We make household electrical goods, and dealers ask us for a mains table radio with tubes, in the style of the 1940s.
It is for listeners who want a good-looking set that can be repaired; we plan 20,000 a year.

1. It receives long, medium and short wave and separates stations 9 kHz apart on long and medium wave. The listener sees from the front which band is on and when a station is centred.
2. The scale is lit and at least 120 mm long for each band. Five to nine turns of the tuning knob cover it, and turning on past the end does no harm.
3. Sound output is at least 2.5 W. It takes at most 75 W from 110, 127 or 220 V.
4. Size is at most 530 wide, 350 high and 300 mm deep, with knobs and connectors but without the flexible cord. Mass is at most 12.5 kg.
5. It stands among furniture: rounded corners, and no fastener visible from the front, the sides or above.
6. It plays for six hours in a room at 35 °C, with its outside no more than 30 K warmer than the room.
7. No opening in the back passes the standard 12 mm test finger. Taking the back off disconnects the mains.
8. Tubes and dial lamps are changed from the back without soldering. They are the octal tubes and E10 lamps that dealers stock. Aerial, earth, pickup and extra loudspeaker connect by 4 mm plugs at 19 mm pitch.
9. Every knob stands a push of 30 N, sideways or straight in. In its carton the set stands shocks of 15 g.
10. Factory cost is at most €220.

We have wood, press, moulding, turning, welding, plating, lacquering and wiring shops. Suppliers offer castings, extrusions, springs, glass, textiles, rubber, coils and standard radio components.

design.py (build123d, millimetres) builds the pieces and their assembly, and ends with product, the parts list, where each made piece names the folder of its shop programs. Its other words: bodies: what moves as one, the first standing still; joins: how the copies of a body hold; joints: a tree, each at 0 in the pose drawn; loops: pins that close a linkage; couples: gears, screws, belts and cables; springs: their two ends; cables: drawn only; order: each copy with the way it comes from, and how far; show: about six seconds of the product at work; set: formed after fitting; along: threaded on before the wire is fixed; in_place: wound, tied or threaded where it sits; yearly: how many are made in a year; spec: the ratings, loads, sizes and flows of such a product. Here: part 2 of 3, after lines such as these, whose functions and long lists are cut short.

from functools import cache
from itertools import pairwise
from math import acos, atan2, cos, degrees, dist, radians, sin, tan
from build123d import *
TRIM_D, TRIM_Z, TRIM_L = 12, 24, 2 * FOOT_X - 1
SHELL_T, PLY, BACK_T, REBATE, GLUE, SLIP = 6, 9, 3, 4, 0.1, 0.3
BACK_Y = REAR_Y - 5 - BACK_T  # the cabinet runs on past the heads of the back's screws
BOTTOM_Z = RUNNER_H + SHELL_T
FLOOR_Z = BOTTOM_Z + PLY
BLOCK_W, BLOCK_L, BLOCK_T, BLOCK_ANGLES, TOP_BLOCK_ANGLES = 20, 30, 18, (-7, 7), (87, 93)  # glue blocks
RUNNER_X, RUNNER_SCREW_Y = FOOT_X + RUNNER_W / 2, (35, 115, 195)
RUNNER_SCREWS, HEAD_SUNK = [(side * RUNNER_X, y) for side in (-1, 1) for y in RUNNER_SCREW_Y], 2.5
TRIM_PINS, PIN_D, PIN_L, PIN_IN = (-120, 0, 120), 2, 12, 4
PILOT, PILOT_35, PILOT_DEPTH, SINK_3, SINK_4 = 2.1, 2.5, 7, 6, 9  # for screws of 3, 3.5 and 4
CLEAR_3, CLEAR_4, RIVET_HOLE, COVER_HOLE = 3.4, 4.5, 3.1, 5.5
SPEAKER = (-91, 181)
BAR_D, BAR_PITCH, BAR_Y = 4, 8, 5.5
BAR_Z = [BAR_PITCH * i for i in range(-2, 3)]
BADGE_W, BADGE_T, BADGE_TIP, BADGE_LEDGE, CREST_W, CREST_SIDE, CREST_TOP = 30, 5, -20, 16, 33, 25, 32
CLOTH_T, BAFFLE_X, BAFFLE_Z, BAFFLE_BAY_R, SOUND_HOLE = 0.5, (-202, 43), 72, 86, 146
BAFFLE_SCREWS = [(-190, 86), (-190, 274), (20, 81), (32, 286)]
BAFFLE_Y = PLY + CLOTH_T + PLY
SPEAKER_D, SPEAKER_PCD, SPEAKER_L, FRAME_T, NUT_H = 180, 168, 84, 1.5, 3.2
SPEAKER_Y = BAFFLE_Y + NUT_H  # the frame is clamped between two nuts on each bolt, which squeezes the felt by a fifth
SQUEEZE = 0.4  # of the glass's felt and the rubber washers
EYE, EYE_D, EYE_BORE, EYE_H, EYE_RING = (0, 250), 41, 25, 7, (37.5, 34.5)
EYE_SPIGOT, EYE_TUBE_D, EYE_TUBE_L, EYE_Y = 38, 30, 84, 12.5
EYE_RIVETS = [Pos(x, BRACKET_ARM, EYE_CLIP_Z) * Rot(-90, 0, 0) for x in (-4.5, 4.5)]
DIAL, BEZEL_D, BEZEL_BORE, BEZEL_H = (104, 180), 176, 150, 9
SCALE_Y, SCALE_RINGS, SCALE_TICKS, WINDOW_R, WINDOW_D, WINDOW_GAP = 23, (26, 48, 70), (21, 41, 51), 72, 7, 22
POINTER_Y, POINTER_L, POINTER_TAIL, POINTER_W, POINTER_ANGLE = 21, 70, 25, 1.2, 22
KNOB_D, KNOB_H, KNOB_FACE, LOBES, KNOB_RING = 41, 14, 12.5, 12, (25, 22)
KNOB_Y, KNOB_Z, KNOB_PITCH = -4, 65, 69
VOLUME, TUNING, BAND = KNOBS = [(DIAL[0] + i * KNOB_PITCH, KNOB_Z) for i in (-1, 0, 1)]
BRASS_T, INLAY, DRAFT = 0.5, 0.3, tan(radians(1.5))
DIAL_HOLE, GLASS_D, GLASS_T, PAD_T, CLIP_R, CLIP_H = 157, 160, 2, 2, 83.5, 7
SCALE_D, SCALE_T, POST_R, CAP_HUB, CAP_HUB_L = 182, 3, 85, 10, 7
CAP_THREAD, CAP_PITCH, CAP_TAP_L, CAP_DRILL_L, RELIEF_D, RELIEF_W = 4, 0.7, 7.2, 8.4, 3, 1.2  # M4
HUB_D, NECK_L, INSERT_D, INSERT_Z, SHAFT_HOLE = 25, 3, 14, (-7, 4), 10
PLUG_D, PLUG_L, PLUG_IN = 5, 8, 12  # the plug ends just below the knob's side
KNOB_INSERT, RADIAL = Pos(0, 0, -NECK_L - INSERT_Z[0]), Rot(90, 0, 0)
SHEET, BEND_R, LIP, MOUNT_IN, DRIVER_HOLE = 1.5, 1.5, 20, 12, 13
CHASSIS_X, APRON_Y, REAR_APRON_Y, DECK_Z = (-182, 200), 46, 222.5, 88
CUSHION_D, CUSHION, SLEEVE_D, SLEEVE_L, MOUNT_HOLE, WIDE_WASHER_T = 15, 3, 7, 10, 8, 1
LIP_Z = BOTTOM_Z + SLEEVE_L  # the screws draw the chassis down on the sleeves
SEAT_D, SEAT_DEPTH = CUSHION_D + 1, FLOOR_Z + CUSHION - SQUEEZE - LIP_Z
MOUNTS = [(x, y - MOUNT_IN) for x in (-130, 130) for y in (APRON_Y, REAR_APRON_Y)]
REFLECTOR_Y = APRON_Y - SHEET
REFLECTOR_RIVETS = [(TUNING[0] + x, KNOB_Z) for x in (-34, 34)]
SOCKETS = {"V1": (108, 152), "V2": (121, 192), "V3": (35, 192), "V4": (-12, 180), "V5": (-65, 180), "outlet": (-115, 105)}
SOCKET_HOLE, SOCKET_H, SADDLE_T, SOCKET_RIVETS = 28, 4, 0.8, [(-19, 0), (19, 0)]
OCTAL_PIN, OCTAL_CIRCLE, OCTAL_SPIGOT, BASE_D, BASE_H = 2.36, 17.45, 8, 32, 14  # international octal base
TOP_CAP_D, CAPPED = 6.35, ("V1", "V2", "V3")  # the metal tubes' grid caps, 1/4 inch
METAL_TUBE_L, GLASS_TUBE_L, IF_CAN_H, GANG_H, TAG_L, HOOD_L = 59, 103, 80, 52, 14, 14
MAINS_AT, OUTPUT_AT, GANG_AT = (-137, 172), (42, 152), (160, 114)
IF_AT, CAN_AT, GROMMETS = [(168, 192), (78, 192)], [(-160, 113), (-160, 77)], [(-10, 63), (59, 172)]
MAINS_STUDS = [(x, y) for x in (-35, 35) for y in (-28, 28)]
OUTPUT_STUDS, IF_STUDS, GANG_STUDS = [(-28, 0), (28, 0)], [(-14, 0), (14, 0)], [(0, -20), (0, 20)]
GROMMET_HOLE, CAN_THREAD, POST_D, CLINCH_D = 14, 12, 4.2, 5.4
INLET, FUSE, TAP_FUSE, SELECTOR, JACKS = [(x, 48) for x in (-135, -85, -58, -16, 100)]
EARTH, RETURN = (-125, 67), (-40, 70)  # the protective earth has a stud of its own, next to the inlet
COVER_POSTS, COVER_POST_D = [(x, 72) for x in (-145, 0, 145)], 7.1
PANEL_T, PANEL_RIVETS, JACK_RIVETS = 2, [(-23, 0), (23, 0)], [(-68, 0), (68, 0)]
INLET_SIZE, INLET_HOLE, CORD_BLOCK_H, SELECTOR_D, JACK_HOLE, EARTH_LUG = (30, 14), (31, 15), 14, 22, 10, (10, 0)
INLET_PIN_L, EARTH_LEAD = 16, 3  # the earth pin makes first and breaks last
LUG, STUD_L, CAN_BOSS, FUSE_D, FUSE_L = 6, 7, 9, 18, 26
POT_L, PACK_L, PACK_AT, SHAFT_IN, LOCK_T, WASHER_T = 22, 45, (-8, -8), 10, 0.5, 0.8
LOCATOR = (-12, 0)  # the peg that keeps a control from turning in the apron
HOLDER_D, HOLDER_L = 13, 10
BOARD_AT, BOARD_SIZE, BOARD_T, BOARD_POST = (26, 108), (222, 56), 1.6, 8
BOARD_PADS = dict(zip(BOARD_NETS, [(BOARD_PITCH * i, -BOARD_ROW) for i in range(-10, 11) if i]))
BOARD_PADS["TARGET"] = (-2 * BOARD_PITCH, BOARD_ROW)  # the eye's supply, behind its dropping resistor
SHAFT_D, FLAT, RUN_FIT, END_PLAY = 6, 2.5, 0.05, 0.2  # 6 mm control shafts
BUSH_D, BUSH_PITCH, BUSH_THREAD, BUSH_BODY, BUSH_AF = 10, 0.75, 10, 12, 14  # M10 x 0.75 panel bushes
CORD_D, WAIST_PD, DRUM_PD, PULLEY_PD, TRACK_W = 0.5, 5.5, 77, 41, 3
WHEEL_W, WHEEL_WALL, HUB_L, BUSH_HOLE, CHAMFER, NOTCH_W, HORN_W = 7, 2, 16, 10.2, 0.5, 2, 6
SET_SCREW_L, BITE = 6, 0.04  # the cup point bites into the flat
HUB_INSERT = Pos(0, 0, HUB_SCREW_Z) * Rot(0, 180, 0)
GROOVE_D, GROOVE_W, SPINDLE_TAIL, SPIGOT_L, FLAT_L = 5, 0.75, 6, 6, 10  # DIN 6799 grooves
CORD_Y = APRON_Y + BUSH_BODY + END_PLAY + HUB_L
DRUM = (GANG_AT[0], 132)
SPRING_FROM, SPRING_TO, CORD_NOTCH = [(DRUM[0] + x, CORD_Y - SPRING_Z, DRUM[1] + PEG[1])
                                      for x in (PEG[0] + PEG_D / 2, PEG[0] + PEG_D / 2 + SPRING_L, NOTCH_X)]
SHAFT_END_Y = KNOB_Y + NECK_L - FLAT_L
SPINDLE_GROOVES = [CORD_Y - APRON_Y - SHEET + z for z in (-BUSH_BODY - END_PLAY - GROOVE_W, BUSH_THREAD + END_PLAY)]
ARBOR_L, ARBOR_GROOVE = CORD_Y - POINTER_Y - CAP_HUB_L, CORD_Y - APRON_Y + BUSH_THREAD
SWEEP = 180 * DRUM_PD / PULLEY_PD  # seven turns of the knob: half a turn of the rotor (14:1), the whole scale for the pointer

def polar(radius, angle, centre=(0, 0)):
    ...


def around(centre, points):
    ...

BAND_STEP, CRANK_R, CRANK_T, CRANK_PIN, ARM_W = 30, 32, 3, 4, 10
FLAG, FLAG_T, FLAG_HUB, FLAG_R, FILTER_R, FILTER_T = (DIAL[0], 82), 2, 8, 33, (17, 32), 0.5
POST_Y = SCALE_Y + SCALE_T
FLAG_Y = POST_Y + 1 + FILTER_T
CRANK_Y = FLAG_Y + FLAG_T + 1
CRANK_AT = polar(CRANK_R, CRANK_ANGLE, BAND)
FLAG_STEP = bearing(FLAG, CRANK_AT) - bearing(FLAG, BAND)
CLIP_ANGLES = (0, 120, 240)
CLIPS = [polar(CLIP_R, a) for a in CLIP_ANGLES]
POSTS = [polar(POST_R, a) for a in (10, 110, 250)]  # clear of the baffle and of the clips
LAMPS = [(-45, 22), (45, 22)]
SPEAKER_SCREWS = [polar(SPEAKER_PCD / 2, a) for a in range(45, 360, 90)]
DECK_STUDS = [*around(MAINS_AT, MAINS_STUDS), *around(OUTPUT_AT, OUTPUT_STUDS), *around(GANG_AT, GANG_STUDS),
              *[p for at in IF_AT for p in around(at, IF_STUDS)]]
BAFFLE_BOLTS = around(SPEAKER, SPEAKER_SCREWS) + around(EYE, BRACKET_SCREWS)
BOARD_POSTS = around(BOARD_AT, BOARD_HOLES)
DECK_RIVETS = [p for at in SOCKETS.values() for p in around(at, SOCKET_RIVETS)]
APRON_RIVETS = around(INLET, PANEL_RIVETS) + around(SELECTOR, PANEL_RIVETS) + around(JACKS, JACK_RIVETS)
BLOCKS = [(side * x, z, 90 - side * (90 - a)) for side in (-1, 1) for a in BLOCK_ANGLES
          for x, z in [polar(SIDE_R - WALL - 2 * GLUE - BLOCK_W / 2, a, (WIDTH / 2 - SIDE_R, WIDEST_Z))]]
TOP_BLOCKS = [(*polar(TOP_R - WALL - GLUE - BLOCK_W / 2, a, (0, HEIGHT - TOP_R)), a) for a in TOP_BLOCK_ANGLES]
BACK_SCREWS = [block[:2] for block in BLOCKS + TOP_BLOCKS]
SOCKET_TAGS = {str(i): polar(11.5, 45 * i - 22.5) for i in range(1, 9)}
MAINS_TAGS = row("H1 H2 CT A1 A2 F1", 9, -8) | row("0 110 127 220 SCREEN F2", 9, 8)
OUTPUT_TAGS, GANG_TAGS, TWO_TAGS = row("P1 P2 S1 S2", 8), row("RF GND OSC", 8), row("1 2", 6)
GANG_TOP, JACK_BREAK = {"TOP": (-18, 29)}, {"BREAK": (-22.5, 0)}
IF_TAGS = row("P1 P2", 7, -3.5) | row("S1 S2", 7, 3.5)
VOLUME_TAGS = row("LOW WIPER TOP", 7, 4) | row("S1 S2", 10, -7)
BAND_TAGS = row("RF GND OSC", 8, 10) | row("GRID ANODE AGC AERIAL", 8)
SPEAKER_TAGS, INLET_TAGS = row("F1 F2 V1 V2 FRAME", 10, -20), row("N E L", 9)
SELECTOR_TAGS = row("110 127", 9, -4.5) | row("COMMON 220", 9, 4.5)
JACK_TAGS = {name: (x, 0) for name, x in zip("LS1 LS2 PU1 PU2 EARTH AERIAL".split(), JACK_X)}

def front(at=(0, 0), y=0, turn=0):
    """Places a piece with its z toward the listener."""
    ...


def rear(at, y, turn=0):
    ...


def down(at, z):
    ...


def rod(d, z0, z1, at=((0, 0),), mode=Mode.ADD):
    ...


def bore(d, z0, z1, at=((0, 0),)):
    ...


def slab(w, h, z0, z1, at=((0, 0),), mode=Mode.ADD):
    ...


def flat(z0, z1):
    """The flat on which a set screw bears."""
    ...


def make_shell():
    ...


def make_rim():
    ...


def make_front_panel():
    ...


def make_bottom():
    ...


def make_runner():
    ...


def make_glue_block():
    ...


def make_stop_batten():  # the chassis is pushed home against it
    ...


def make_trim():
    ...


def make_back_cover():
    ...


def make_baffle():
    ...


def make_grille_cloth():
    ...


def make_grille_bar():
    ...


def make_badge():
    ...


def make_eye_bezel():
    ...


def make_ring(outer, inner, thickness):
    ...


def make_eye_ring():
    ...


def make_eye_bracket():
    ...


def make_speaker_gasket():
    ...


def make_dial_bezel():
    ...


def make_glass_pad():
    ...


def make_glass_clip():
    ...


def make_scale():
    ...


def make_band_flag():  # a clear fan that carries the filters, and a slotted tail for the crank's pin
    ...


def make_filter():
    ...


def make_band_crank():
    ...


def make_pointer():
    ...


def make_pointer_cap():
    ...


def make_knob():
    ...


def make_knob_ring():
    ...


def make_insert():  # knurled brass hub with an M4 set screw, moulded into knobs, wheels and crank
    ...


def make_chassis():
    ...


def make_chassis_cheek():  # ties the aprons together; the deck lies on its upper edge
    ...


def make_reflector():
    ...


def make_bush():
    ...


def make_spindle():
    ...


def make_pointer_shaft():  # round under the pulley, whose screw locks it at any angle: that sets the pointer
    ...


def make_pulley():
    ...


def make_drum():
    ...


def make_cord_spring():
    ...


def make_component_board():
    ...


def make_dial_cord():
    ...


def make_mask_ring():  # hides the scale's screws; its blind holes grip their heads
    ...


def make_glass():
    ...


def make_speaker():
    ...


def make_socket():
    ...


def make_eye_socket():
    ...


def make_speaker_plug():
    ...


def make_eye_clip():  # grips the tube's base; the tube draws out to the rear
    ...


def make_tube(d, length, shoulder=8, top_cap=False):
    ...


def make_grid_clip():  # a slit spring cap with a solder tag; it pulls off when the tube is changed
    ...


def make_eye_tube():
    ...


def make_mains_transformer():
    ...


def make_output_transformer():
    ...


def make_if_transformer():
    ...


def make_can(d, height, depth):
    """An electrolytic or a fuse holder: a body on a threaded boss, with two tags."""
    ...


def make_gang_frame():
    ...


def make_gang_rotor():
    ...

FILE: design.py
def make_volume_control():
    with BuildPart() as unit:
        rod(28, -POT_L, 0)
        rod(BUSH_D, 0, BUSH_THREAD)
        rod(3, 0, SHEET - 0.2, [LOCATOR])
        rod(2, -POT_L - LUG, -POT_L, VOLUME_TAGS.values())
        bore(SHAFT_D + 0.1, -SHAFT_IN, BUSH_THREAD)
    return unit.part

def make_coil_pack():
    with BuildPart() as unit:
        slab(38, 44, -PACK_L, 0, [PACK_AT])
        rod(BUSH_D, 0, BUSH_THREAD)
        rod(3, 0, SHEET - 0.2, [LOCATOR])
        rod(2, -PACK_L - LUG, -PACK_L, around(PACK_AT, BAND_TAGS.values()))
        bore(SHAFT_D + 0.1, -SHAFT_IN, BUSH_THREAD)
    return unit.part


def make_control_shaft():
    length = APRON_Y + SHEET - SHAFT_END_Y
    with BuildPart() as shaft:
        rod(SHAFT_D, -SHAFT_IN, length)
        chamfer(shaft.edges().sort_by(Axis.Z)[-1], CHAMFER)
        flat(2 * BUSH_THREAD, length)
    return shaft.part


def make_lamp_holder():
    with BuildPart() as holder:
        rod(HOLDER_D + 4, -HOLDER_L, 0)
        rod(HOLDER_D, 0, SHEET)
        rod(HOLDER_D + 0.8, SHEET, 3)  # snaps in, and pulls out to the rear with its bulb
        bore(9.5, -7, 3)  # E10
        rod(2, -HOLDER_L - LUG, -HOLDER_L, TWO_TAGS.values())
    return holder.part


def make_lamp():
    with BuildPart() as lamp:
        rod(9.5, -7, 8)  # E10
        with Locations((0, 0, 10.5)):
            Sphere(5.5)
    return lamp.part


def make_mains_inlet():
    with BuildPart() as inlet:
        slab(56, 20, 0, PANEL_T)
        with BuildSketch():
            SlotOverall(*INLET_SIZE)
        extrude(amount=LUG - TAG_L)
        for name, at in INLET_TAGS.items():
            add(Pos(at) * make_pin(4, INLET_PIN_L + EARTH_LEAD * (name == "E")))
        rod(2, -TAG_L, 0, INLET_TAGS.values())
        bore(RIVET_HOLE, 0, PANEL_T, PANEL_RIVETS)
    return inlet.part


def make_cord_block():
    nose = BACK_Y + BACK_T - REAR_APRON_Y - PANEL_T - 1
    with BuildPart() as block:
        slab(56, 20, 0, PANEL_T)
        with BuildSketch(Plane.XY.offset(-nose)):
            SlotOverall(*INLET_SIZE)
        extrude(amount=nose + CORD_BLOCK_H)
        with Locations(*[down(at, -nose) for at in INLET_TAGS.values()]):  # the mouths lead the pins in
            CounterSinkHole(2, 3.2, INLET_PIN_L + EARTH_LEAD - 1, 90)
        bore(RIVET_HOLE, 0, PANEL_T, PANEL_RIVETS)
    return block.part


def make_selector():
    with BuildPart() as selector:
        slab(56, 28, 0, PANEL_T)
        rod(SELECTOR_D, LUG - TAG_L, 10)
        slab(1.5, 12, 7.5, 10, mode=Mode.SUBTRACT)  # lies below the cover's face, and takes a screwdriver
        rod(2, -TAG_L, 0, SELECTOR_TAGS.values())
        bore(RIVET_HOLE, 0, PANEL_T, PANEL_RIVETS)
    return selector.part


def make_socket_strip():
    with BuildPart() as strip:
        slab(148, 18, 0, PANEL_T)
        rod(6, LUG - TAG_L, 10, JACK_TAGS.values())
        rod(2, -TAG_L, 0, (JACK_TAGS | JACK_BREAK).values())
        bore(4, -7, 10, JACK_TAGS.values())
        bore(RIVET_HOLE, 0, PANEL_T, JACK_RIVETS)
    return strip.part


def make_grommet():
    with BuildPart() as grommet:
        rod(GROMMET_HOLE, -SHEET, 0)
        rod(GROMMET_HOLE + 4, 0, 2)
        rod(GROMMET_HOLE + 1.5, -SHEET - 2, -SHEET)
        Hole(GROMMET_HOLE / 2 - 2)
    return grommet.part


def make_earth_tag():
    with BuildPart() as tag:
        rod(9, 0, WASHER_T)
        slab(12, 4, 0, WASHER_T, [(6, 0)])
        rod(2, 0, LUG, [EARTH_LUG])
        Hole(4.3 / 2)
    return tag.part


def make_screw(d, length, head_d, head_h=0, point=0):
    """Pan head, or countersunk if it has no height; pointed if it cuts its own thread."""
    r, head = d / 2, head_d / 2
    tip = [(0.3, -length), (r, point - length)] if point else [(r - 0.4, -length), (r, 0.4 - length)]
    top = [(r, 0), (head, 0), (head, head_h / 2), (0.6 * head, head_h)] if head_h else [(r, r - head), (head, 0)]
    with BuildPart() as screw:
        with BuildSketch(Plane.XZ):
            Polygon((0, -length), *tip, *top, (0, head_h), align=None)
        revolve()
        for size in ((d, 0.8), (0.8, d)):
            slab(*size, head_h - 1.2, head_h, mode=Mode.SUBTRACT)
    return screw.part


def make_baffle_bolt():
    with BuildPart() as bolt:
        add(make_screw(4, 20, 8.96))
        rod(CLEAR_4 + 2 * BITE, -STUD_L, -2)  # the neck; its ribs, 5.2 across, cut into the plywood and aren't drawn
    return bolt.part

def make_pin(d, length, start=0):
    with BuildPart() as pin:
        rod(d, start, start + length)
        chamfer(pin.edges().filter_by(GeomType.CIRCLE), d / 10)
    return pin.part


def make_nut(d, across_flats, height):
    with BuildPart() as nut:
        with BuildSketch():
            RegularPolygon(across_flats / 2, 6, major_radius=False)
        extrude(amount=height)
        Hole(d / 2)
    return nut.part


def make_clinch_nut():
    with BuildPart() as nut:
        rod(CLINCH_D, -0.9, 0)
        rod(7.9, 0, 2)
        Hole(2)
    return nut.part


def make_rivet(grip):
    with BuildPart() as rivet:
        with BuildSketch(Plane.XZ):
            with BuildLine():
                head, tail = RadiusArc((1.1, 0.6), (2.6, 0), 1.5), RadiusArc((2.6, -grip), (1.1, -grip - 0.6), 1.5)
                Polyline(head @ 1, (1.5, 0), (1.5, -grip), tail @ 0)
                Line(tail @ 1, head @ 0)
            make_face()
        revolve()
    return rivet.part


def make_e_clip():
    with BuildPart() as clip:
        add(make_ring(11, GROOVE_D, 0.7))
        slab(6, 4.1, 0, 0.7, [(3, 0)], Mode.SUBTRACT)
    return clip.part


# ---- Wiring

def tags(unit, place, points, length=TAG_L):
    """The tip of each tag of a unit, and the way it points."""
    return {f"{unit}.{name}": Axis((x, y, -length), (0, 0, -1)).located(place) for name, (x, y) in points.items()}


def top_tags(unit, place, points, height):
    return tags(unit, place * FLIP, {name: (x, -y) for name, (x, y) in points.items()}, height)


def deck(at, above=0):
    return Pos(*at, DECK_Z + above)

EYE_SOCKET = front(EYE, EYE_Y + EYE_TUBE_L + SOCKET_H)
BOARD_PLACE = down(BOARD_AT, DECK_Z - BOARD_POST)
INSIDE_Y, FLIP, TOP = APRON_Y + SHEET, Rot(180, 0, 0), {"TOP": (0, 0)}
EARTH_TAGS = {"earth": front(EARTH, REAR_APRON_Y - SHEET), "return": front(RETURN, REAR_APRON_Y - SHEET),
              "bracket": rear(BAFFLE_BOLTS[-2], BAFFLE_Y + SHEET, 180)}
TERMINALS = {name: tip for unit in (
    *[tags(tube, deck(at), SOCKET_TAGS) for tube, at in SOCKETS.items()], tags("V6", EYE_SOCKET, SOCKET_TAGS),
    *[top_tags(tube, deck(SOCKETS[tube], SOCKET_H), TOP, METAL_TUBE_L + 2 * LUG) for tube in CAPPED],
    *[tags(f"IF{i}", deck(at), IF_TAGS) for i, at in enumerate(IF_AT, 1)], top_tags("IF1", deck(IF_AT[0]), TOP, IF_CAN_H + LUG),
    top_tags("gang", deck(GANG_AT), GANG_TOP, GANG_H + LUG), top_tags("plug", deck(SOCKETS["outlet"], SOCKET_H), SOCKET_TAGS, BASE_H + LUG),
    *[tags(f"can{i}", deck(at), TWO_TAGS, CAN_BOSS + LUG) for i, at in enumerate(CAN_AT, 1)],
    *[tags(f"lamp{i}", front(at, APRON_Y), TWO_TAGS, HOLDER_L + LUG) for i, at in enumerate(around(DIAL, LAMPS), 1)],
    tags("T1", deck(MAINS_AT), MAINS_TAGS), tags("T2", deck(OUTPUT_AT), OUTPUT_TAGS), tags("gang", deck(GANG_AT), GANG_TAGS, STUD_L),
    tags("volume", front(VOLUME, INSIDE_Y), VOLUME_TAGS, POT_L + LUG),
    tags("band", front(BAND, INSIDE_Y) * Pos(PACK_AT), BAND_TAGS, PACK_L + LUG),
    tags("speaker", front(SPEAKER, SPEAKER_Y), SPEAKER_TAGS, SPEAKER_L + LUG), tags("inlet", rear(INLET, REAR_APRON_Y), INLET_TAGS),
    *[tags(f"fuse{i}", rear(at, REAR_APRON_Y), TWO_TAGS, FUSE_L + LUG) for i, at in enumerate((FUSE, TAP_FUSE), 1)],
    tags("selector", rear(SELECTOR, REAR_APRON_Y), SELECTOR_TAGS), tags("jack", rear(JACKS, REAR_APRON_Y), JACK_TAGS | JACK_BREAK),
    *[top_tags(name, place, {"TAG": EARTH_LUG}, LUG) for name, place in EARTH_TAGS.items()],
    top_tags("board", BOARD_PLACE, BOARD_PADS, BOARD_T),
) for name, tip in unit.items()}

# Each string is a run of wire from tag to tag.
# V1 converter, V2 IF amplifier, V3 detector and triode, V4 output, V5 rectifier, V6 tuning eye; the speaker's plug sits in the outlet.
# BREAK lies on PU1 until a pickup's plug lifts it, which cuts off the radio.
WIRING = {
    "brown": ["inlet.L fuse1.1", "fuse1.2 volume.S1", "volume.S2 selector.COMMON",  # live
              "selector.110 T1.110", "selector.127 T1.127", "selector.220 fuse2.2", "fuse2.1 T1.220"],
    "blue": ["inlet.N T1.0"],  # neutral
    "green": ["inlet.E earth.TAG", "return.TAG outlet.1", "plug.1 speaker.FRAME bracket.TAG"],  # earth: chassis, speaker, eye bracket
    "yellow": ["T1.F1 V5.2", "T1.F2 V5.8", "T1.H1 V4.2 V3.2 V2.2 V1.2", "T1.H2 V4.7 V3.7 V2.7 V1.7",  # heaters
               "V4.2 V6.2", "V4.7 V6.7 V6.8", "V3.2 lamp1.1 lamp2.1", "V3.7 lamp1.2 lamp2.2"],
    "red": ["T1.A1 V5.4", "T1.A2 V5.6", "V5.8 can1.1 outlet.3 board.RAW",  # high tension, through the field coil
            "plug.3 speaker.F1", "plug.5 speaker.F2", "outlet.5 can2.1 V4.4 T2.P1 IF2.P1 IF1.P1",
            "V4.4 board.HT", "board.TARGET V6.6", "board.EYE V6.3", "board.SCREEN V1.4 V2.4", "board.A4 V4.3 T2.P2"],
    "black": ["T1.CT can1.2 can2.2 board.GND jack.PU2 return.TAG T1.H2 T1.SCREEN",  # returns; the heaters are grounded here only
              "board.K3 V3.8 V3.1",  # the triode's cathode goes to the foot of its grid leak
              "jack.EARTH band.GND gang.GND V1.1 V2.1",  # the tuned circuits close on the capacitor's frame
              "board.GND T2.S2 outlet.8", "T2.S2 jack.LS2", "plug.8 speaker.V2"],
    "white": ["jack.AERIAL band.AERIAL", "band.RF gang.RF", "gang.TOP V1.TOP",  # aerial circuit
              "band.OSC gang.OSC", "band.GRID V1.5 board.OSC_G", "band.ANODE V1.6 board.OSC_A",  # oscillator
              "V1.3 IF1.P2", "IF1.TOP V2.TOP", "V2.3 IF2.P2", "board.K12 V1.8 V2.8 V2.5",  # 469 kHz
              "IF2.S1 V3.4 V3.5", "IF2.S2 board.DETECTOR", "IF1.S2 board.AGC band.AGC", "board.AGC V6.5",  # detector
              "volume.LOW board.VOL_LOW", "V3.3 board.A3", "board.G4 V4.5", "board.K4 V4.8",  # audio
              "jack.LS1 T2.S1 outlet.7", "plug.7 speaker.V1", "T2.S1 board.VOICE"],
    # Screened audio leads; the braids' tails, soldered to board.K3 and jack.PU2, aren't drawn
    "grey": ["board.G3 V3.TOP", "board.WIPER volume.WIPER", "jack.BREAK board.RADIO", "jack.PU1 volume.TOP"],
}
WIRE_D = {"brown": 2.6, "blue": 2.6, "red": 2.6, "green": 2.2, "grey": 3}  # mains and high tension have a second insulation


def loom(names, *route, first=0):
    """Wires that are laced together, and the corners that they pass on the way from these tags."""
    return {tag: [Vector(at) + Vector(polar(3.4, 51 * i)) for at in route] for i, tag in enumerate(names.split(), first)}


def through(grommet):
    return (*grommet, DECK_Z + 22), (*grommet, DECK_Z - 34)


# The speaker's and the eye's leads are long enough for the chassis to play behind the cabinet.
ROUTES = (loom("plug.1 plug.3 plug.5 plug.7 plug.8", (-105, 70, 130), (-30, 75, 100), (55, 110, 110), (-45, 130, 160))
          | loom("V6.2 V6.3 V6.5 V6.6 V6.7", (15, 150, 245), (60, 115, 215), (-25, 105, 180), *through(GROMMETS[0]))
          | loom("lamp1.1 lamp1.2", (30, 85, 180), *through(GROMMETS[0]), first=5) | loom("lamp2.1 lamp2.2", (DIAL[0], 95, 215))
          | loom("V3.TOP", (*GROMMETS[1], 172), *through(GROMMETS[1])) | loom("bracket.TAG", (-35, 60, 270), (-40, 120, 175)))


def wire(a, b, lead=15):
    """Leaves each tag along its axis, and follows its loom."""
    if b in ROUTES:
        a, b = b, a
    start, end = TERMINALS[a], TERMINALS[b]
    route = ROUTES.get(a, []) if a.split(".")[0] != b.split(".")[0] else []
    points = [(start.position, start.direction)]
    for p, q in pairwise([start.position + start.direction * lead, *route, end.position + end.direction * lead]):
        way = (q - p).normalized()
        bend = way * min(lead, (q - p).length / 3)
        points += [(p + bend, way), (q - bend, way)]
    return [["cabinet", tuple(at), tuple(way)] for at, way in [*points, (end.position, -end.direction)]]


# The cord runs on to a wall plug, which is not drawn
MAINS_CORD = [((INLET[0], BACK_Y + BACK_T + CORD_BLOCK_H, INLET[1]), (0, 1, 0)), ((-90, 290, 2.5), (1, 0, 0)),
              ((200, 262, 2.5), (1, -0.4, 0)), ((290, 181, 2.5), (1, 0, 0)), ((392, 191, 2.5), (1, 0, 0)),
              ((455, 182, 2.5), (1, -0.1, 0))]

if __name__ == "__main__":
    runner, block, bar, clip, bush = make_runner(), make_glue_block(), make_grille_bar(), make_glass_clip(), make_bush()
    knob, knob_ring, socket, control_shaft = make_knob(), make_knob_ring(), make_socket(), make_control_shaft()
    metal_tube, glass_tube = make_tube(26, METAL_TUBE_L, top_cap=True), make_tube(46, GLASS_TUBE_L, 18)
    bush_nut, can_nut, nut, e_clip = make_nut(BUSH_D, 16, 5), make_nut(CAN_THREAD, 18, 6), make_nut(4, 7, NUT_H), make_e_clip()
    socket_rivet, panel_screw = make_rivet(SADDLE_T + SHEET), make_screw(3.5, 16, 6.6, 2.9, 2.8)
    under, outside, pane, fuse_holder = DECK_Z - SHEET, BACK_Y + BACK_T, make_filter(), make_can(FUSE_D, 18, FUSE_L)
    hubs = [*[front(at, KNOB_Y) * KNOB_INSERT for at in KNOBS],
            *[front(at, y) * HUB_INSERT for at, y in ((DIAL, CORD_Y), (DRUM, CORD_Y), (BAND, CRANK_Y))]]
    screw_tips = [hub * RADIAL * Pos(0, 0, r - BITE) for hub, r in zip(hubs, (FLAT, FLAT, FLAT, (SHAFT_D - RUN_FIT) / 2, FLAT, FLAT))]
    lock_washer, washer = make_ring(8, 4.3, LOCK_T), make_ring(12, 4.3, WIDE_WASHER_T)
    *on_studs, on_bracket = [place * Pos(0, 0, WASHER_T) for place in EARTH_TAGS.values()]
    nut_seats = [*[down(at, under) for at in DECK_STUDS], *on_studs,
                 *[rear(at, SPEAKER_Y + FRAME_T) for at in around(SPEAKER, SPEAKER_SCREWS)],
                 on_bracket, rear(BAFFLE_BOLTS[-1], BAFFLE_Y + SHEET)]
    assembly = Compound(children=[
        Location() * make_shell(),  # Shell-1
        front() * make_rim(),  # Rim-1
        front() * make_front_panel(),  # Front panel-1
        Pos(0, 0, FLOOR_Z) * make_bottom(),  # Bottom-1
        *[Pos(side * RUNNER_X, 0, 0) * runner for side in (-1, 1)],  # Runner
        *[Pos(*at, FLOOR_Z - HEAD_SUNK) * make_screw(3, 20, SINK_3, point=3.6) for at in RUNNER_SCREWS],  # Runner screw
        *[front((x, z), y, turn) * block for y in (PLY + BLOCK_T, BACK_Y) for x, z, turn in BLOCKS],  # Glue block
        *[front((x, z), BACK_Y, turn) * block for x, z, turn in TOP_BLOCKS],  # Glue block
        Pos(0, PLY, FLOOR_Z) * make_stop_batten(),  # Stop batten-1
        front((0, TRIM_Z)) * make_trim(),  # Trim-1
        *[rear((x, TRIM_Z), -PIN_IN) * make_pin(PIN_D, PIN_L) for x in TRIM_PINS],  # Trim pin
        front(DIAL) * make_dial_bezel(),  # Dial bezel-1
        rear(DIAL, PLY) * make_glass_pad(),  # Glass pad-1
        front(DIAL, PLY + PAD_T - SQUEEZE) * make_glass(),  # Glass-1
        *[rear(at, PLY, turn) * clip for at, turn in zip(around(DIAL, CLIPS), CLIP_ANGLES)],  # Glass clip
        *[rear(at, PLY + CLIP_H) * make_screw(2.9, 16, 5.5, 2.4, 2.3) for at in around(DIAL, CLIPS)],  # Bezel screw
        front(y=BAFFLE_Y) * make_baffle(),  # Baffle-1
        front(y=PLY + CLOTH_T) * make_grille_cloth(),  # Grille cloth-1
        *[front((SPEAKER[0], SPEAKER[1] + z), BAR_Y) * bar for z in BAR_Z],  # Grille bar
        front(SPEAKER, BAR_Y - BADGE_T / 2) * make_badge(),  # Badge-1
        *[rear(at, BAFFLE_Y) * panel_screw for at in BAFFLE_SCREWS],  # Panel screw
        *[front(at, PLY + CLOTH_T) * make_baffle_bolt() for at in BAFFLE_BOLTS],  # Baffle bolt
        rear(SPEAKER, BAFFLE_Y) * make_speaker_gasket(),  # Speaker gasket-1
        front(SPEAKER, SPEAKER_Y) * make_speaker(),  # Speaker-1
        deck(SOCKETS["outlet"], SOCKET_H) * make_speaker_plug(),  # Speaker plug-1
        front(EYE, PLY) * make_eye_bezel(),  # Eye bezel-1
        front(EYE, PLY - EYE_H + INLAY) * make_eye_ring(),  # Eye ring-1
        front(EYE, BAFFLE_Y) * make_eye_bracket(),  # Eye bracket-1
        front(EYE, BAFFLE_Y) * make_eye_clip(),  # Eye clip-1
        EYE_SOCKET * Pos(0, 0, SOCKET_H) * make_eye_tube(),  # Eye tube-1
        EYE_SOCKET * make_eye_socket(),  # Eye socket-1
        Location() * make_chassis(),  # Chassis-1
        *[Pos(x, (APRON_Y + REAR_APRON_Y) / 2, under) * Rot(0, 0, turn) * Rot(0, 90, 0) * make_chassis_cheek() for x, turn in zip(CHASSIS_X, (0, 180))],  # Chassis cheek
        *[Pos(*at, LIP_Z + SHEET) * make_clinch_nut() for at in MOUNTS],  # Clinch nut
        *[Pos(*at, FLOOR_Z - SEAT_DEPTH) * make_ring(CUSHION_D, MOUNT_HOLE, CUSHION) for at in MOUNTS],  # Rubber washer
        *[Pos(*at, BOTTOM_Z) * make_ring(SLEEVE_D, 4.3, SLEEVE_L) for at in MOUNTS],  # Sleeve
        *[down(at, BOTTOM_Z) * washer for at in MOUNTS],  # Washer
        *[down(at, BOTTOM_Z - WIDE_WASHER_T) * make_screw(4, 16, 8, 3.1) for at in MOUNTS],  # Chassis screw
        *[deck(at) * socket for at in SOCKETS.values()],  # Tube socket
        *[deck(at, SADDLE_T) * socket_rivet for at in DECK_RIVETS],  # Socket rivet
        *[front(EYE, BAFFLE_Y) * place * Pos(0, 0, SHEET) * socket_rivet for place in EYE_RIVETS],  # Socket rivet
        deck(SOCKETS["V1"], SOCKET_H) * metal_tube,  # Converter tube-1
        deck(SOCKETS["V2"], SOCKET_H) * metal_tube,  # IF tube-1
        deck(SOCKETS["V3"], SOCKET_H) * metal_tube,  # Detector tube-1
        deck(SOCKETS["V4"], SOCKET_H) * glass_tube,  # Output tube-1
        deck(SOCKETS["V5"], SOCKET_H) * glass_tube,  # Rectifier tube-1
        *[deck(SOCKETS[tube], SOCKET_H + METAL_TUBE_L) * make_grid_clip() for tube in CAPPED],  # Grid clip
        deck(MAINS_AT) * make_mains_transformer(),  # Mains transformer-1
        deck(OUTPUT_AT) * make_output_transformer(),  # Output transformer-1
        *[deck(at) * make_if_transformer() for at in IF_AT],  # IF transformer
        *[deck(at) * make_can(32, 75, CAN_BOSS) for at in CAN_AT],  # Electrolytic
        deck(GANG_AT) * make_gang_frame(),  # Tuning capacitor-1
        front(DRUM, CORD_Y) * make_gang_rotor(),  # Capacitor rotor-1
        *[seat * lock_washer for seat in nut_seats],  # Lock washer
        *[seat * Pos(0, 0, LOCK_T) * nut for seat in nut_seats],  # Nut
        *[rear(at, BAFFLE_Y) * nut for at in around(SPEAKER, SPEAKER_SCREWS)],  # Nut
        *[down(at, under) * can_nut for at in CAN_AT],  # Can nut
        *[deck(at) * make_grommet() for at in GROMMETS],  # Grommet
        BOARD_PLACE * make_component_board(),  # Component board-1
        *[down(at, DECK_Z) * make_ring(POST_D, 3, BOARD_POST) for at in BOARD_POSTS],  # Board post
        *[down(at, DECK_Z - BOARD_POST - BOARD_T) * make_screw(3, 6, 5.6, 2.4) for at in BOARD_POSTS],  # Board screw
        rear(INLET, REAR_APRON_Y) * make_mains_inlet(),  # Mains inlet-1
        rear(FUSE, REAR_APRON_Y) * fuse_holder,  # Fuse holder-1
        rear(TAP_FUSE, REAR_APRON_Y) * fuse_holder,  # Tap fuse holder-1
        *[front(at, REAR_APRON_Y - SHEET) * can_nut for at in (FUSE, TAP_FUSE)],  # Can nut
        rear(SELECTOR, REAR_APRON_Y) * make_selector(),  # Voltage selector-1
        rear(JACKS, REAR_APRON_Y) * make_socket_strip(),  # Socket strip-1

        *[rear(at, REAR_APRON_Y + PANEL_T) * make_rivet(PANEL_T + SHEET) for at in APRON_RIVETS],  # Apron rivet
        *[front(at, REAR_APRON_Y) * make_pin(4, 10) for at in (EARTH, RETURN)],  # Earth stud
        *[place * make_earth_tag() for place in EARTH_TAGS.values()],  # Earth tag
        front(VOLUME, INSIDE_Y) * make_volume_control(),  # Volume control-1
        front(VOLUME, INSIDE_Y) * control_shaft,  # Volume shaft-1
        front(BAND, INSIDE_Y) * make_coil_pack(),  # Band switch-1
        front(BAND, INSIDE_Y) * control_shaft,  # Band shaft-1
        front(DIAL, APRON_Y) * make_reflector(),  # Reflector-1
        *[front(at, REFLECTOR_Y) * make_rivet(2 * SHEET) for at in REFLECTOR_RIVETS],  # Reflector rivet

        *[front(at, y) * bush for at, y in ((TUNING, INSIDE_Y), (DIAL, APRON_Y))],  # Bush
        *[front(at, REFLECTOR_Y) * make_ring(16, BUSH_HOLE, LOCK_T) for at in (*KNOBS, DIAL)],  # Bush washer
        *[front(at, REFLECTOR_Y - LOCK_T) * bush_nut for at in (*KNOBS, DIAL)],  # Bush nut
        front(TUNING, CORD_Y) * make_spindle(),  # Spindle-1
        front(DIAL, CORD_Y) * make_pointer_shaft(),  # Pointer shaft-1
        *[front(TUNING, CORD_Y - z) * e_clip for z in SPINDLE_GROOVES],  # E clip
        front(DIAL, CORD_Y - ARBOR_GROOVE) * e_clip,  # E clip-3
        front(DIAL, CORD_Y) * make_pulley(),  # Pulley-1
        front(DRUM, CORD_Y) * make_drum(),  # Drum-1
        front(y=CORD_Y) * make_dial_cord(),  # Dial cord-1
        Pos(SPRING_FROM) * Rot(0, 90, 0) * make_cord_spring(),  # Cord spring-1
        *[front(at, APRON_Y) * make_lamp_holder() for at in around(DIAL, LAMPS)],  # Lamp holder
        *[front(at, APRON_Y) * make_lamp() for at in around(DIAL, LAMPS)],  # Lamp
        *[front(at, APRON_Y) * make_ring(POST_D, 3, APRON_Y - POST_Y) for at in (*around(DIAL, POSTS), FLAG)],  # Scale post
        front(DIAL, SCALE_Y) * make_scale(),  # Scale-1
        *[front(at, SCALE_Y) * make_screw(3, 8, 5.6, 2.4) for at in around(DIAL, POSTS)],  # Scale screw
        front(FLAG, POST_Y) * make_screw(3, 8, 5.6, 2.4),  # Scale screw-4
        front(DIAL, SCALE_Y) * make_mask_ring(),  # Mask ring-1
        front(BAND, CRANK_Y) * make_band_crank(),  # Band crank-1
        rear(FLAG, FLAG_Y, 90 + FLAG_STEP) * make_band_flag(),  # Band flag-1
        front(FLAG, FLAG_Y, 90) * pane,  # Red filter-1
        front(FLAG, FLAG_Y, 90 + FLAG_STEP) * pane,  # Amber filter-1
        front(FLAG, FLAG_Y, 90 + 2 * FLAG_STEP) * pane,  # Green filter-1
        front(DIAL, POINTER_Y + BRASS_T, POINTER_ANGLE) * make_pointer(),  # Pointer-1
        front(DIAL, POINTER_Y) * make_pointer_cap(),  # Pointer cap-1
        *[front(at, KNOB_Y) * knob for at in KNOBS],  # Knob
        *[front(at, KNOB_Y - KNOB_FACE) * knob_ring for at in KNOBS],  # Knob ring
        *[hub * RADIAL * Pos(0, 0, PLUG_IN) * make_pin(PLUG_D, PLUG_L) for hub in hubs[:3]],  # Knob plug
        *[hub * make_insert() for hub in hubs],  # Insert
        *[tip * Pos(0, 0, SET_SCREW_L) * make_pin(4, SET_SCREW_L, -SET_SCREW_L) for tip in screw_tips],  # Set screw
        front(y=outside) * make_back_cover(),  # Back cover-1
        rear(INLET, outside) * make_cord_block(),  # Cord block-1
        *[rear(at, outside + PANEL_T) * make_rivet(PANEL_T + BACK_T) for at in around(INLET, PANEL_RIVETS)],  # Block rivet
        *[rear(at, outside + WIDE_WASHER_T) * panel_screw for at in BACK_SCREWS],  # Panel screw
        *[rear(at, REAR_APRON_Y - SHEET) * make_ring(COVER_POST_D, 4, 10) for at in COVER_POSTS],  # Cover post
        *[rear(at, outside) * washer for at in COVER_POSTS + BACK_SCREWS],  # Washer
        *[rear(at, outside + WIDE_WASHER_T) * make_screw(4, 10, 8, 3.1) for at in COVER_POSTS],  # Cover screw
    ])


def copies(name, last, first=1):
    return [f"{name}-{i}" for i in range(first, last + 1)]


def thread(d, pitch, z0, z1, at=((0, 0),), male=True):
    return [{"male": male, "d": d, "pitch": pitch, "from": [x, y, z0], "to": [x, y, z1]} for x, y in at]


def made(name, material, finish, **more):
    return {name: {"folder": name.lower().replace(" ", "_"), "material": material, "finish": finish, **more}}


def bought(name, what, **more):
    return {name: {"bought": what, **more}}


def put(way, travel, *steps):
    return [{"put": [step] if isinstance(step, str) else step, "from": way, "travel": travel} for step in steps]


def hinge(name, at, low, high):
    return {"name": name, "type": "hinge", "on": "cabinet", "moves": name, "at": [at[0], APRON_Y, at[1]], "axis": BEHIND,
            "range": [low, high]}


ABOVE, BELOW, AHEAD, BEHIND, LEFT, RIGHT = [0, 0, 1], [0, 0, -1], [0, -1, 0], [0, 1, 0], [-1, 0, 0], [1, 0, 0]
BLACK, BROWN = "#0a0a08 paint", "#2a170c plastic"
TUBES = ["Converter tube-1", "IF tube-1", "Detector tube-1", "Output tube-1", "Rectifier tube-1", "Eye tube-1"]
MOULDED_ON = list(zip([*copies("Knob", 3), "Pulley-1", "Drum-1", "Band crank-1"], copies("Insert", 6)))
FILTERS = {"Red filter": "#e01810 plastic", "Amber filter": "#ffc21a plastic", "Green filter": "#7fd8b8 plastic"}  # SW, MW, LW
PANES = [f"{name}-1" for name in FILTERS]
POT = "volume potentiometer 500k log with mains switch 250 V 2 A, 6 mm shaft"
PACK = "three-position rotary band switch with LW, MW and SW coil pack (trimmers, padders, oscillator and AGC bypass capacitors), 6 mm shaft"
GANG = "two-gang variable tuning capacitor 2 x 500 pF, 180 degrees, 6 mm shaft"
POINTER_RANGE = [POINTER_ANGLE - SWEEP / 2, POINTER_ANGLE + SWEEP / 2]

product = {
    "name": "Six-tube table radio",
    "yearly": 20000,
    "pieces": {
        **made("Shell", "plywood", BLACK), **made("Rim", "plywood", BLACK), **made("Bottom", "plywood", BLACK),
        **made("Front panel", "plywood", "walnut"), **made("Baffle", "plywood", BLACK),
        **made("Runner", "beech", BLACK), **made("Glue block", "beech", "beech"), **made("Stop batten", "beech", "beech"),
        **made("Trim", "aluminium 6063-T6", "aluminium"),
        **made("Back cover", "card", "#6b4a2b card"),  # hard fibreboard
        **made("Grille cloth", "fabric", "#a8914a fabric"), **made("Grille bar", "brass C260", "nickel"),
        **made("Badge", "bakelite", "#17120a plastic"), **made("Eye bezel", "bakelite", BROWN),
        **made("Eye ring", "brass C260", "nickel"), **made("Eye bracket", "steel DC01", "zinc steel"),
        **made("Speaker gasket", "felt", "grey felt"), **made("Glass pad", "felt", "black felt"),
        **made("Dial bezel", "bakelite", BROWN), **made("Glass clip", "bakelite", BROWN),
        **made("Scale", "acrylic", "#12110a paint", inside="#ffc21a plastic"),
        **made("Band flag", "acrylic", "clear"), **made("Band crank", "bakelite", BROWN),
        **{name: {"folder": "filter", "material": "acetate", "finish": colour} for name, colour in FILTERS.items()},
        **made("Pointer", "brass C260", "brass"),
        **made("Pointer cap", "brass C360", "brass",
               threads=thread(CAP_THREAD, CAP_PITCH, -CAP_HUB_L, CAP_TAP_L - CAP_HUB_L, male=False)),
        **made("Knob", "bakelite", BROWN), **made("Knob ring", "brass C260", "nickel"),
        **made("Insert", "brass C360", "brass",
               threads=[{"male": False, "d": 4, "pitch": 0.7, "from": [0, -INSERT_D / 2, 0], "to": [0, -SHAFT_D / 2, 0]}]),
        **made("Chassis", "steel DC01", "zinc steel"), **made("Chassis cheek", "steel DC01", "zinc steel"),
        **made("Reflector", "steel DC01", "zinc steel"),
        **made("Bush", "brass C360", "brass", threads=thread(BUSH_D, BUSH_PITCH, BUSH_THREAD, SHEET)),
        **made("Spindle", "free-cutting steel 11SMnPb30", "blackened steel"),
        **made("Pointer shaft", "free-cutting steel 11SMnPb30", "blackened steel",
               threads=thread(CAP_THREAD, CAP_PITCH, ARBOR_L + SPIGOT_L, ARBOR_L + RELIEF_W)),
        **made("Pulley", "bakelite", BROWN), **made("Drum", "bakelite", BROWN),
        **made("Cord spring", "spring steel", "steel"), **made("Component board", "FR4", "green plastic"),
        **bought("Glass", "glass disc 160 x 2", material="glass", finish="clear"),
        **bought("Dial cord", "braided dial cord 0.5 mm", material="fabric", finish="black fabric"),
        **bought("Speaker", "field-coil loudspeaker 180 mm 3 W, 2 ohm, field 900 ohm, earth tag on the frame", finish="grey paint", grams=1400),
        **bought("Speaker plug", "octal speaker plug with insulating hood", material="bakelite", finish=BROWN, grams=18),
        **bought("Eye socket", "octal tube socket for a lead, with insulating hood", material="bakelite", finish=BROWN, grams=16),
        **bought("Eye clip", "spring clip for 32 mm", material="spring steel", finish="zinc steel"),
        **bought("Grid clip", "grid cap clip for 6.35 mm, with solder tag", material="phosphor bronze", finish="nickel"),
        **bought("Baffle bolt", "countersunk speaker bolt M4 x 20 with ribbed neck", finish="blackened steel",
                 threads=thread(4, 0.7, -STUD_L, -20)),
        **bought("Tube socket", "octal tube socket", material="bakelite", finish=BROWN, grams=12),
        **bought("Converter tube", "vacuum tube 6A8, octal, heater 6.3 V 1.9 W", finish=BLACK, grams=40),
        **bought("IF tube", "vacuum tube 6K7, octal, heater 6.3 V 1.9 W", finish=BLACK, grams=40),
        **bought("Detector tube", "vacuum tube 6Q7, octal, heater 6.3 V 1.9 W", finish=BLACK, grams=40),
        **bought("Output tube", "vacuum tube 6F6G, octal, heater 6.3 V 4.4 W", material="glass", finish="clear", grams=50),
        **bought("Rectifier tube", "vacuum tube 5Z4G, octal, heater 5 V 10 W", material="glass", finish="clear", grams=55),
        **bought("Eye tube", "tuning indicator tube 6E5S, octal, heater 6.3 V 1.9 W", material="glass", finish="#7fe8cc plastic", grams=40),
        **bought("Mains transformer", "mains transformer 110/127/220 V 65 W: 2 x 313 V, 6.3 V, 5 V", finish=BLACK, grams=2300,
                 threads=thread(4, 0.7, 0, -STUD_L, MAINS_STUDS)),
        **bought("Output transformer", "output transformer 3 W, 3200:66 turns", finish="grey paint", grams=380,
                 threads=thread(4, 0.7, 0, -STUD_L, OUTPUT_STUDS)),
        **bought("IF transformer", "IF transformer 469 kHz in a can", finish="aluminium", grams=70,
                 threads=thread(4, 0.7, 0, -STUD_L, IF_STUDS)),
        **bought("Electrolytic", "electrolytic can capacitor 16 uF 500 V", finish="aluminium", grams=75,
                 threads=thread(CAN_THREAD, 1, 0, -CAN_BOSS)),
        **bought("Tuning capacitor", GANG, finish="zinc steel", grams=200, threads=thread(4, 0.7, 0, -STUD_L, GANG_STUDS)),
        **bought("Capacitor rotor", GANG, finish="aluminium", grams=35),
        **bought("Volume control", POT, finish="zinc steel", grams=35, threads=thread(BUSH_D, BUSH_PITCH, 0, BUSH_THREAD)),
        **bought("Volume shaft", POT, finish="steel"),
        **bought("Band switch", PACK, finish="aluminium", grams=180, threads=thread(BUSH_D, BUSH_PITCH, 0, BUSH_THREAD)),
        **bought("Band shaft", PACK, finish="steel"),
        **bought("Lamp holder", "E10 lamp holder, rubber, push-in", material="rubber", finish="black rubber", grams=5,
                 threads=thread(9.5, 1.81, 3, -7, male=False)),
        **bought("Lamp", "dial lamp bulb E10 6.3 V 0.95 W", finish="clear", grams=2, threads=thread(9.5, 1.81, 3, -7)),
        **bought("Mains inlet", "three-pin interlock mains inlet 250 V 2 A", material="bakelite", finish=BROWN),
        **bought("Cord block", "interlock mains connector 250 V 2 A with floating contacts, cord grip, three-core cord and plug",
                 material="bakelite", finish=BROWN),
        **bought("Fuse holder", "panel fuse holder with slow fuse 250 V 1 A", material="bakelite", finish=BROWN,  # for all three voltages
                 threads=thread(CAN_THREAD, 1, 0, -FUSE_L)),
        **bought("Tap fuse holder", "panel fuse holder with slow fuse 250 V 0.5 A", material="bakelite", finish=BROWN,  # for 220 V only
                 threads=thread(CAN_THREAD, 1, 0, -FUSE_L)),
        **bought("Voltage selector", "voltage selector 110/127/220 V, screwdriver slot", material="bakelite", finish=BROWN),
        **bought("Socket strip", "socket strip, three pairs of 4 mm sockets, one socket with a break contact", material="bakelite", finish=BROWN),
        **bought("Grommet", "rubber grommet 14 x 10", material="rubber", finish="black rubber"),
        **bought("Rubber washer", "rubber washer 15 x 8 x 3", material="rubber", finish="black rubber"),
        **bought("Mask ring", "moulded rubber ring 186 x 160 x 3.4 with three blind holes 5.4 x 2.4", material="rubber", finish="black rubber"),
        **bought("Knob plug", "rubber plug 5 x 8", material="rubber", finish="black rubber"),
        **bought("Sleeve", "spacer sleeve 7 x 4.3 x 10", finish="zinc steel"),
        **bought("Washer", "large washer ISO 7093 4.3 x 12 x 1", finish="zinc steel"),
        **bought("Lock washer", "toothed lock washer DIN 6797 4.3 x 8 x 0.5", material="spring steel", finish="zinc steel"),
        **bought("Bush washer", "toothed lock washer for control bushes 10.2 x 16 x 0.5", material="spring steel", finish="zinc steel"),
        **bought("Earth tag", "solder tag M4", material="brass C260", finish="brass"),
        **{f"{name} rivet": {"bought": f"tubular rivet DIN 7340 3 x {length}", "material": "brass C260", "finish": "brass", "set": True}
           for name, length in {"Socket": 4, "Reflector": 5, "Apron": 6, "Block": 8}.items()},
        **bought("Scale screw", "ISO7045 M3x8", finish="blackened steel"),
        **{name: {"bought": size} for name, size in {
            "Runner screw": "WOOD 3x20", "Bezel screw": "TAPPING 2.9x16",
            "Cover screw": "ISO7045 M4x10", "Panel screw": "TAPPING 3.5x16", "Chassis screw": "ISO7045 M4x16",
            "Board screw": "ISO7045 M3x6", "Set screw": "ISO4026 M4x6", "Nut": "ISO4032 M4",
            "Cover post": "STANDOFF M4x10", "Can nut": "ISO4035 M12x1", "Bush nut": "ISO4035 M10x0.75",
            "Clinch nut": "CLINCH M4", "E clip": "DIN6799 5", "Trim pin": "ISO2338 2x12",
            "Board post": "STANDOFF M3x8", "Scale post": "STANDOFF M3x20", "Earth stud": "STUD M4x10"}.items()},
    },
    "bodies": {
        "cabinet": ["Shell-1"],
        "volume": ["Volume shaft-1", "Knob-1", "Knob ring-1", "Insert-1", "Set screw-1", "Knob plug-1"],
        "tuning": ["Spindle-1", "Knob-2", "Knob ring-2", "Insert-2", "Set screw-2", "Knob plug-2", "E clip-1", "E clip-2"],
        "band": ["Band shaft-1", "Knob-3", "Knob ring-3", "Insert-3", "Set screw-3", "Knob plug-3", "Band crank-1", "Insert-6", "Set screw-6"],
        "flag": ["Band flag-1", *PANES],
        "rotor": ["Capacitor rotor-1", "Drum-1", "Insert-5", "Set screw-5", "Cord spring-1"],
        "pointer": ["Pointer shaft-1", "Pulley-1", "Insert-4", "Set screw-4", "E clip-3", "Pointer cap-1", "Pointer-1"],
    },
    "joins": [
        *[[copy, "Shell-1", "glue"] for copy in ("Rim-1", "Front panel-1", "Bottom-1", *copies("Runner", 2), *copies("Glue block", 10))],
        *[[copy, "Front panel-1", "glue"] for copy in ("Rim-1", "Bottom-1", *copies("Glue block", 4), *copies("Trim pin", 3))],
        *[[copy, "Baffle-1", "glue"] for copy in ("Grille cloth-1", "Eye bezel-1", *copies("Grille bar", 5))],
        *[[copy, "Bottom-1", "glue"] for copy in ("Stop batten-1", *copies("Rubber washer", 4))], ["Stop batten-1", "Front panel-1", "glue"],
        *[[copy, "Baffle-1", "press"] for copy in copies("Baffle bolt", 6)],
        *[[copy, "Chassis-1", "weld"] for copy in copies("Chassis cheek", 2)],  # three spot welds a flange
        *[[copy, "Band flag-1", "glue"] for copy in PANES],
        *[[copy, "Badge-1", "glue"] for copy in copies("Grille bar", 5)],
        *[[f"Knob ring-{i}", f"Knob-{i}", "glue"] for i in (1, 2, 3)], ["Eye ring-1", "Eye bezel-1", "glue"],
        *[[f"Knob plug-{i}", f"Knob-{i}", "press"] for i in (1, 2, 3)],
        *[["Mask ring-1", copy, "press"] for copy in copies("Scale screw", 3)],
        *[[copy, "Trim-1", "glue"] for copy in ("Front panel-1", *copies("Trim pin", 3))],
        *[[copy, "Chassis-1", "press"]  # self-clinching
          for copy in copies("Clinch nut", 4) + copies("Board post", 6) + copies("Cover post", 3) + copies("Earth stud", 2)],
        *[[copy, "Reflector-1", "press"] for copy in copies("Scale post", 4)],
        *[[copy, "Reflector-1", "snap"] for copy in copies("Lamp holder", 2)],
        *[[*pair, "press"]  # spring contacts grip the pins
          for pair in zip([*TUBES, "Speaker plug-1"], [*copies("Tube socket", 5), "Eye socket-1", "Tube socket-6"])],
        ["Eye clip-1", "Eye tube-1", "clamp"], *[[*pair, "clamp"] for pair in zip(copies("Grid clip", 3), TUBES)],
        *[[*pair, "overmould"] for pair in MOULDED_ON],
        ["Glass pad-1", "Front panel-1", "glue"], ["Glass-1", "Glass pad-1", "glue"],  # the felt is gummed on both faces
        ["Pointer-1", "Pointer cap-1", "solder"],
    ],
    "joints": [
        hinge("volume", VOLUME, -120, 150), hinge("band", BAND, -2 * BAND_STEP, 0), hinge("flag", FLAG, 0, 2 * FLAG_STEP),
        hinge("tuning", TUNING, *[a * PULLEY_PD / WAIST_PD for a in POINTER_RANGE]),  # to the capacitor's stops; then the cord slips
        hinge("rotor", DRUM, *[a * PULLEY_PD / DRUM_PD for a in POINTER_RANGE]),
        hinge("pointer", DIAL, *POINTER_RANGE),
    ],
    "loops": [{"between": ["flag", "band"], "type": "slot", "at": [CRANK_AT[0], FLAG_Y + FLAG_T / 2, CRANK_AT[1]], "axis": BEHIND,
               "along": tuple(Vector(CRANK_AT[0] - FLAG[0], 0, CRANK_AT[1] - FLAG[1]).normalized())}],
    "couples": [{"follows": "rotor", "drive": "tuning", "between": ["Drum-1", "Spindle-1"], "belt": "Dial cord-1",
                 "ratio": WAIST_PD / DRUM_PD},
                {"follows": "pointer", "drive": "tuning", "between": ["Pulley-1", "Spindle-1"], "belt": "Dial cord-1",
                 "ratio": WAIST_PD / PULLEY_PD}],
    "springs": [{"copy": "Cord spring-1", "from": ["rotor", SPRING_FROM], "to": ["rotor", SPRING_TO]}],
    "cables": [
        {"d": 5, "finish": "black rubber", "through": [["cabinet", *point] for point in MAINS_CORD]},
        {"d": CORD_D, "finish": "black fabric", "through": [["rotor", at, [1, 0, 0]] for at in (SPRING_TO, CORD_NOTCH)]},
        *[{"d": WIRE_D.get(colour, 1.6), "finish": f"{colour} rubber", "through": wire(a, b)}
          for colour, runs in WIRING.items() for run in runs for a, b in pairwise(run.split())],
    ],
    "order": [
        # Knobs, wheels and crank come from the mould with their inserts in them
        *[{"group": f"moulded {piece}", "steps": [{"put": [insert]}, *put(AHEAD, 20, piece)]} for piece, insert in MOULDED_ON],
        # The shell is still an open hoop when it is cramped round panel and rim; the bottom closes it
        {"put": ["Shell-1"]}, *put(AHEAD, 30, "Front panel-1", "Rim-1"),
        *put(BEHIND, 250, "Bottom-1"), *put(BELOW, 20, copies("Runner", 2)),
        *put(ABOVE, 30, copies("Runner screw", 6), "Stop batten-1", copies("Rubber washer", 4)),
        *put(BEHIND, 240, copies("Glue block", 4), copies("Glue block", 10, 5)),
        {"group": "trim", "steps": [{"put": ["Trim-1"]}, *put(BEHIND, 10, copies("Trim pin", 3))]},

        *put(AHEAD, 30, "@trim", "Dial bezel-1"),
        *put(BEHIND, 250, "Glass pad-1", "Glass-1", copies("Glass clip", 3), copies("Bezel screw", 3)),
        {"group": "baffle", "steps": [
            {"put": ["Baffle-1"]},
            {"group": "eye", "steps": [{"put": ["Eye bracket-1"]}, *put(BELOW, 20, "Eye clip-1"),
                                       *put(ABOVE, 20, copies("Socket rivet", 14, 13))]},
            *put(AHEAD, 30, copies("Baffle bolt", 6)),
            *put(BEHIND, 100, copies("Nut", 24, 21), "Speaker gasket-1", "Speaker-1", "@eye", "Earth tag-3",
                 copies("Lock washer", 20, 15), copies("Nut", 20, 15)),
            *put(AHEAD, 30, "Grille cloth-1", copies("Grille bar", 5), "Badge-1", "Eye bezel-1", "Eye ring-1")]},
        {"put": ["@baffle"], "path": [[0, 40, 0], [0, 0, -25], [0, 210, 0]]}, *put(BEHIND, 30, copies("Panel screw", 4)),
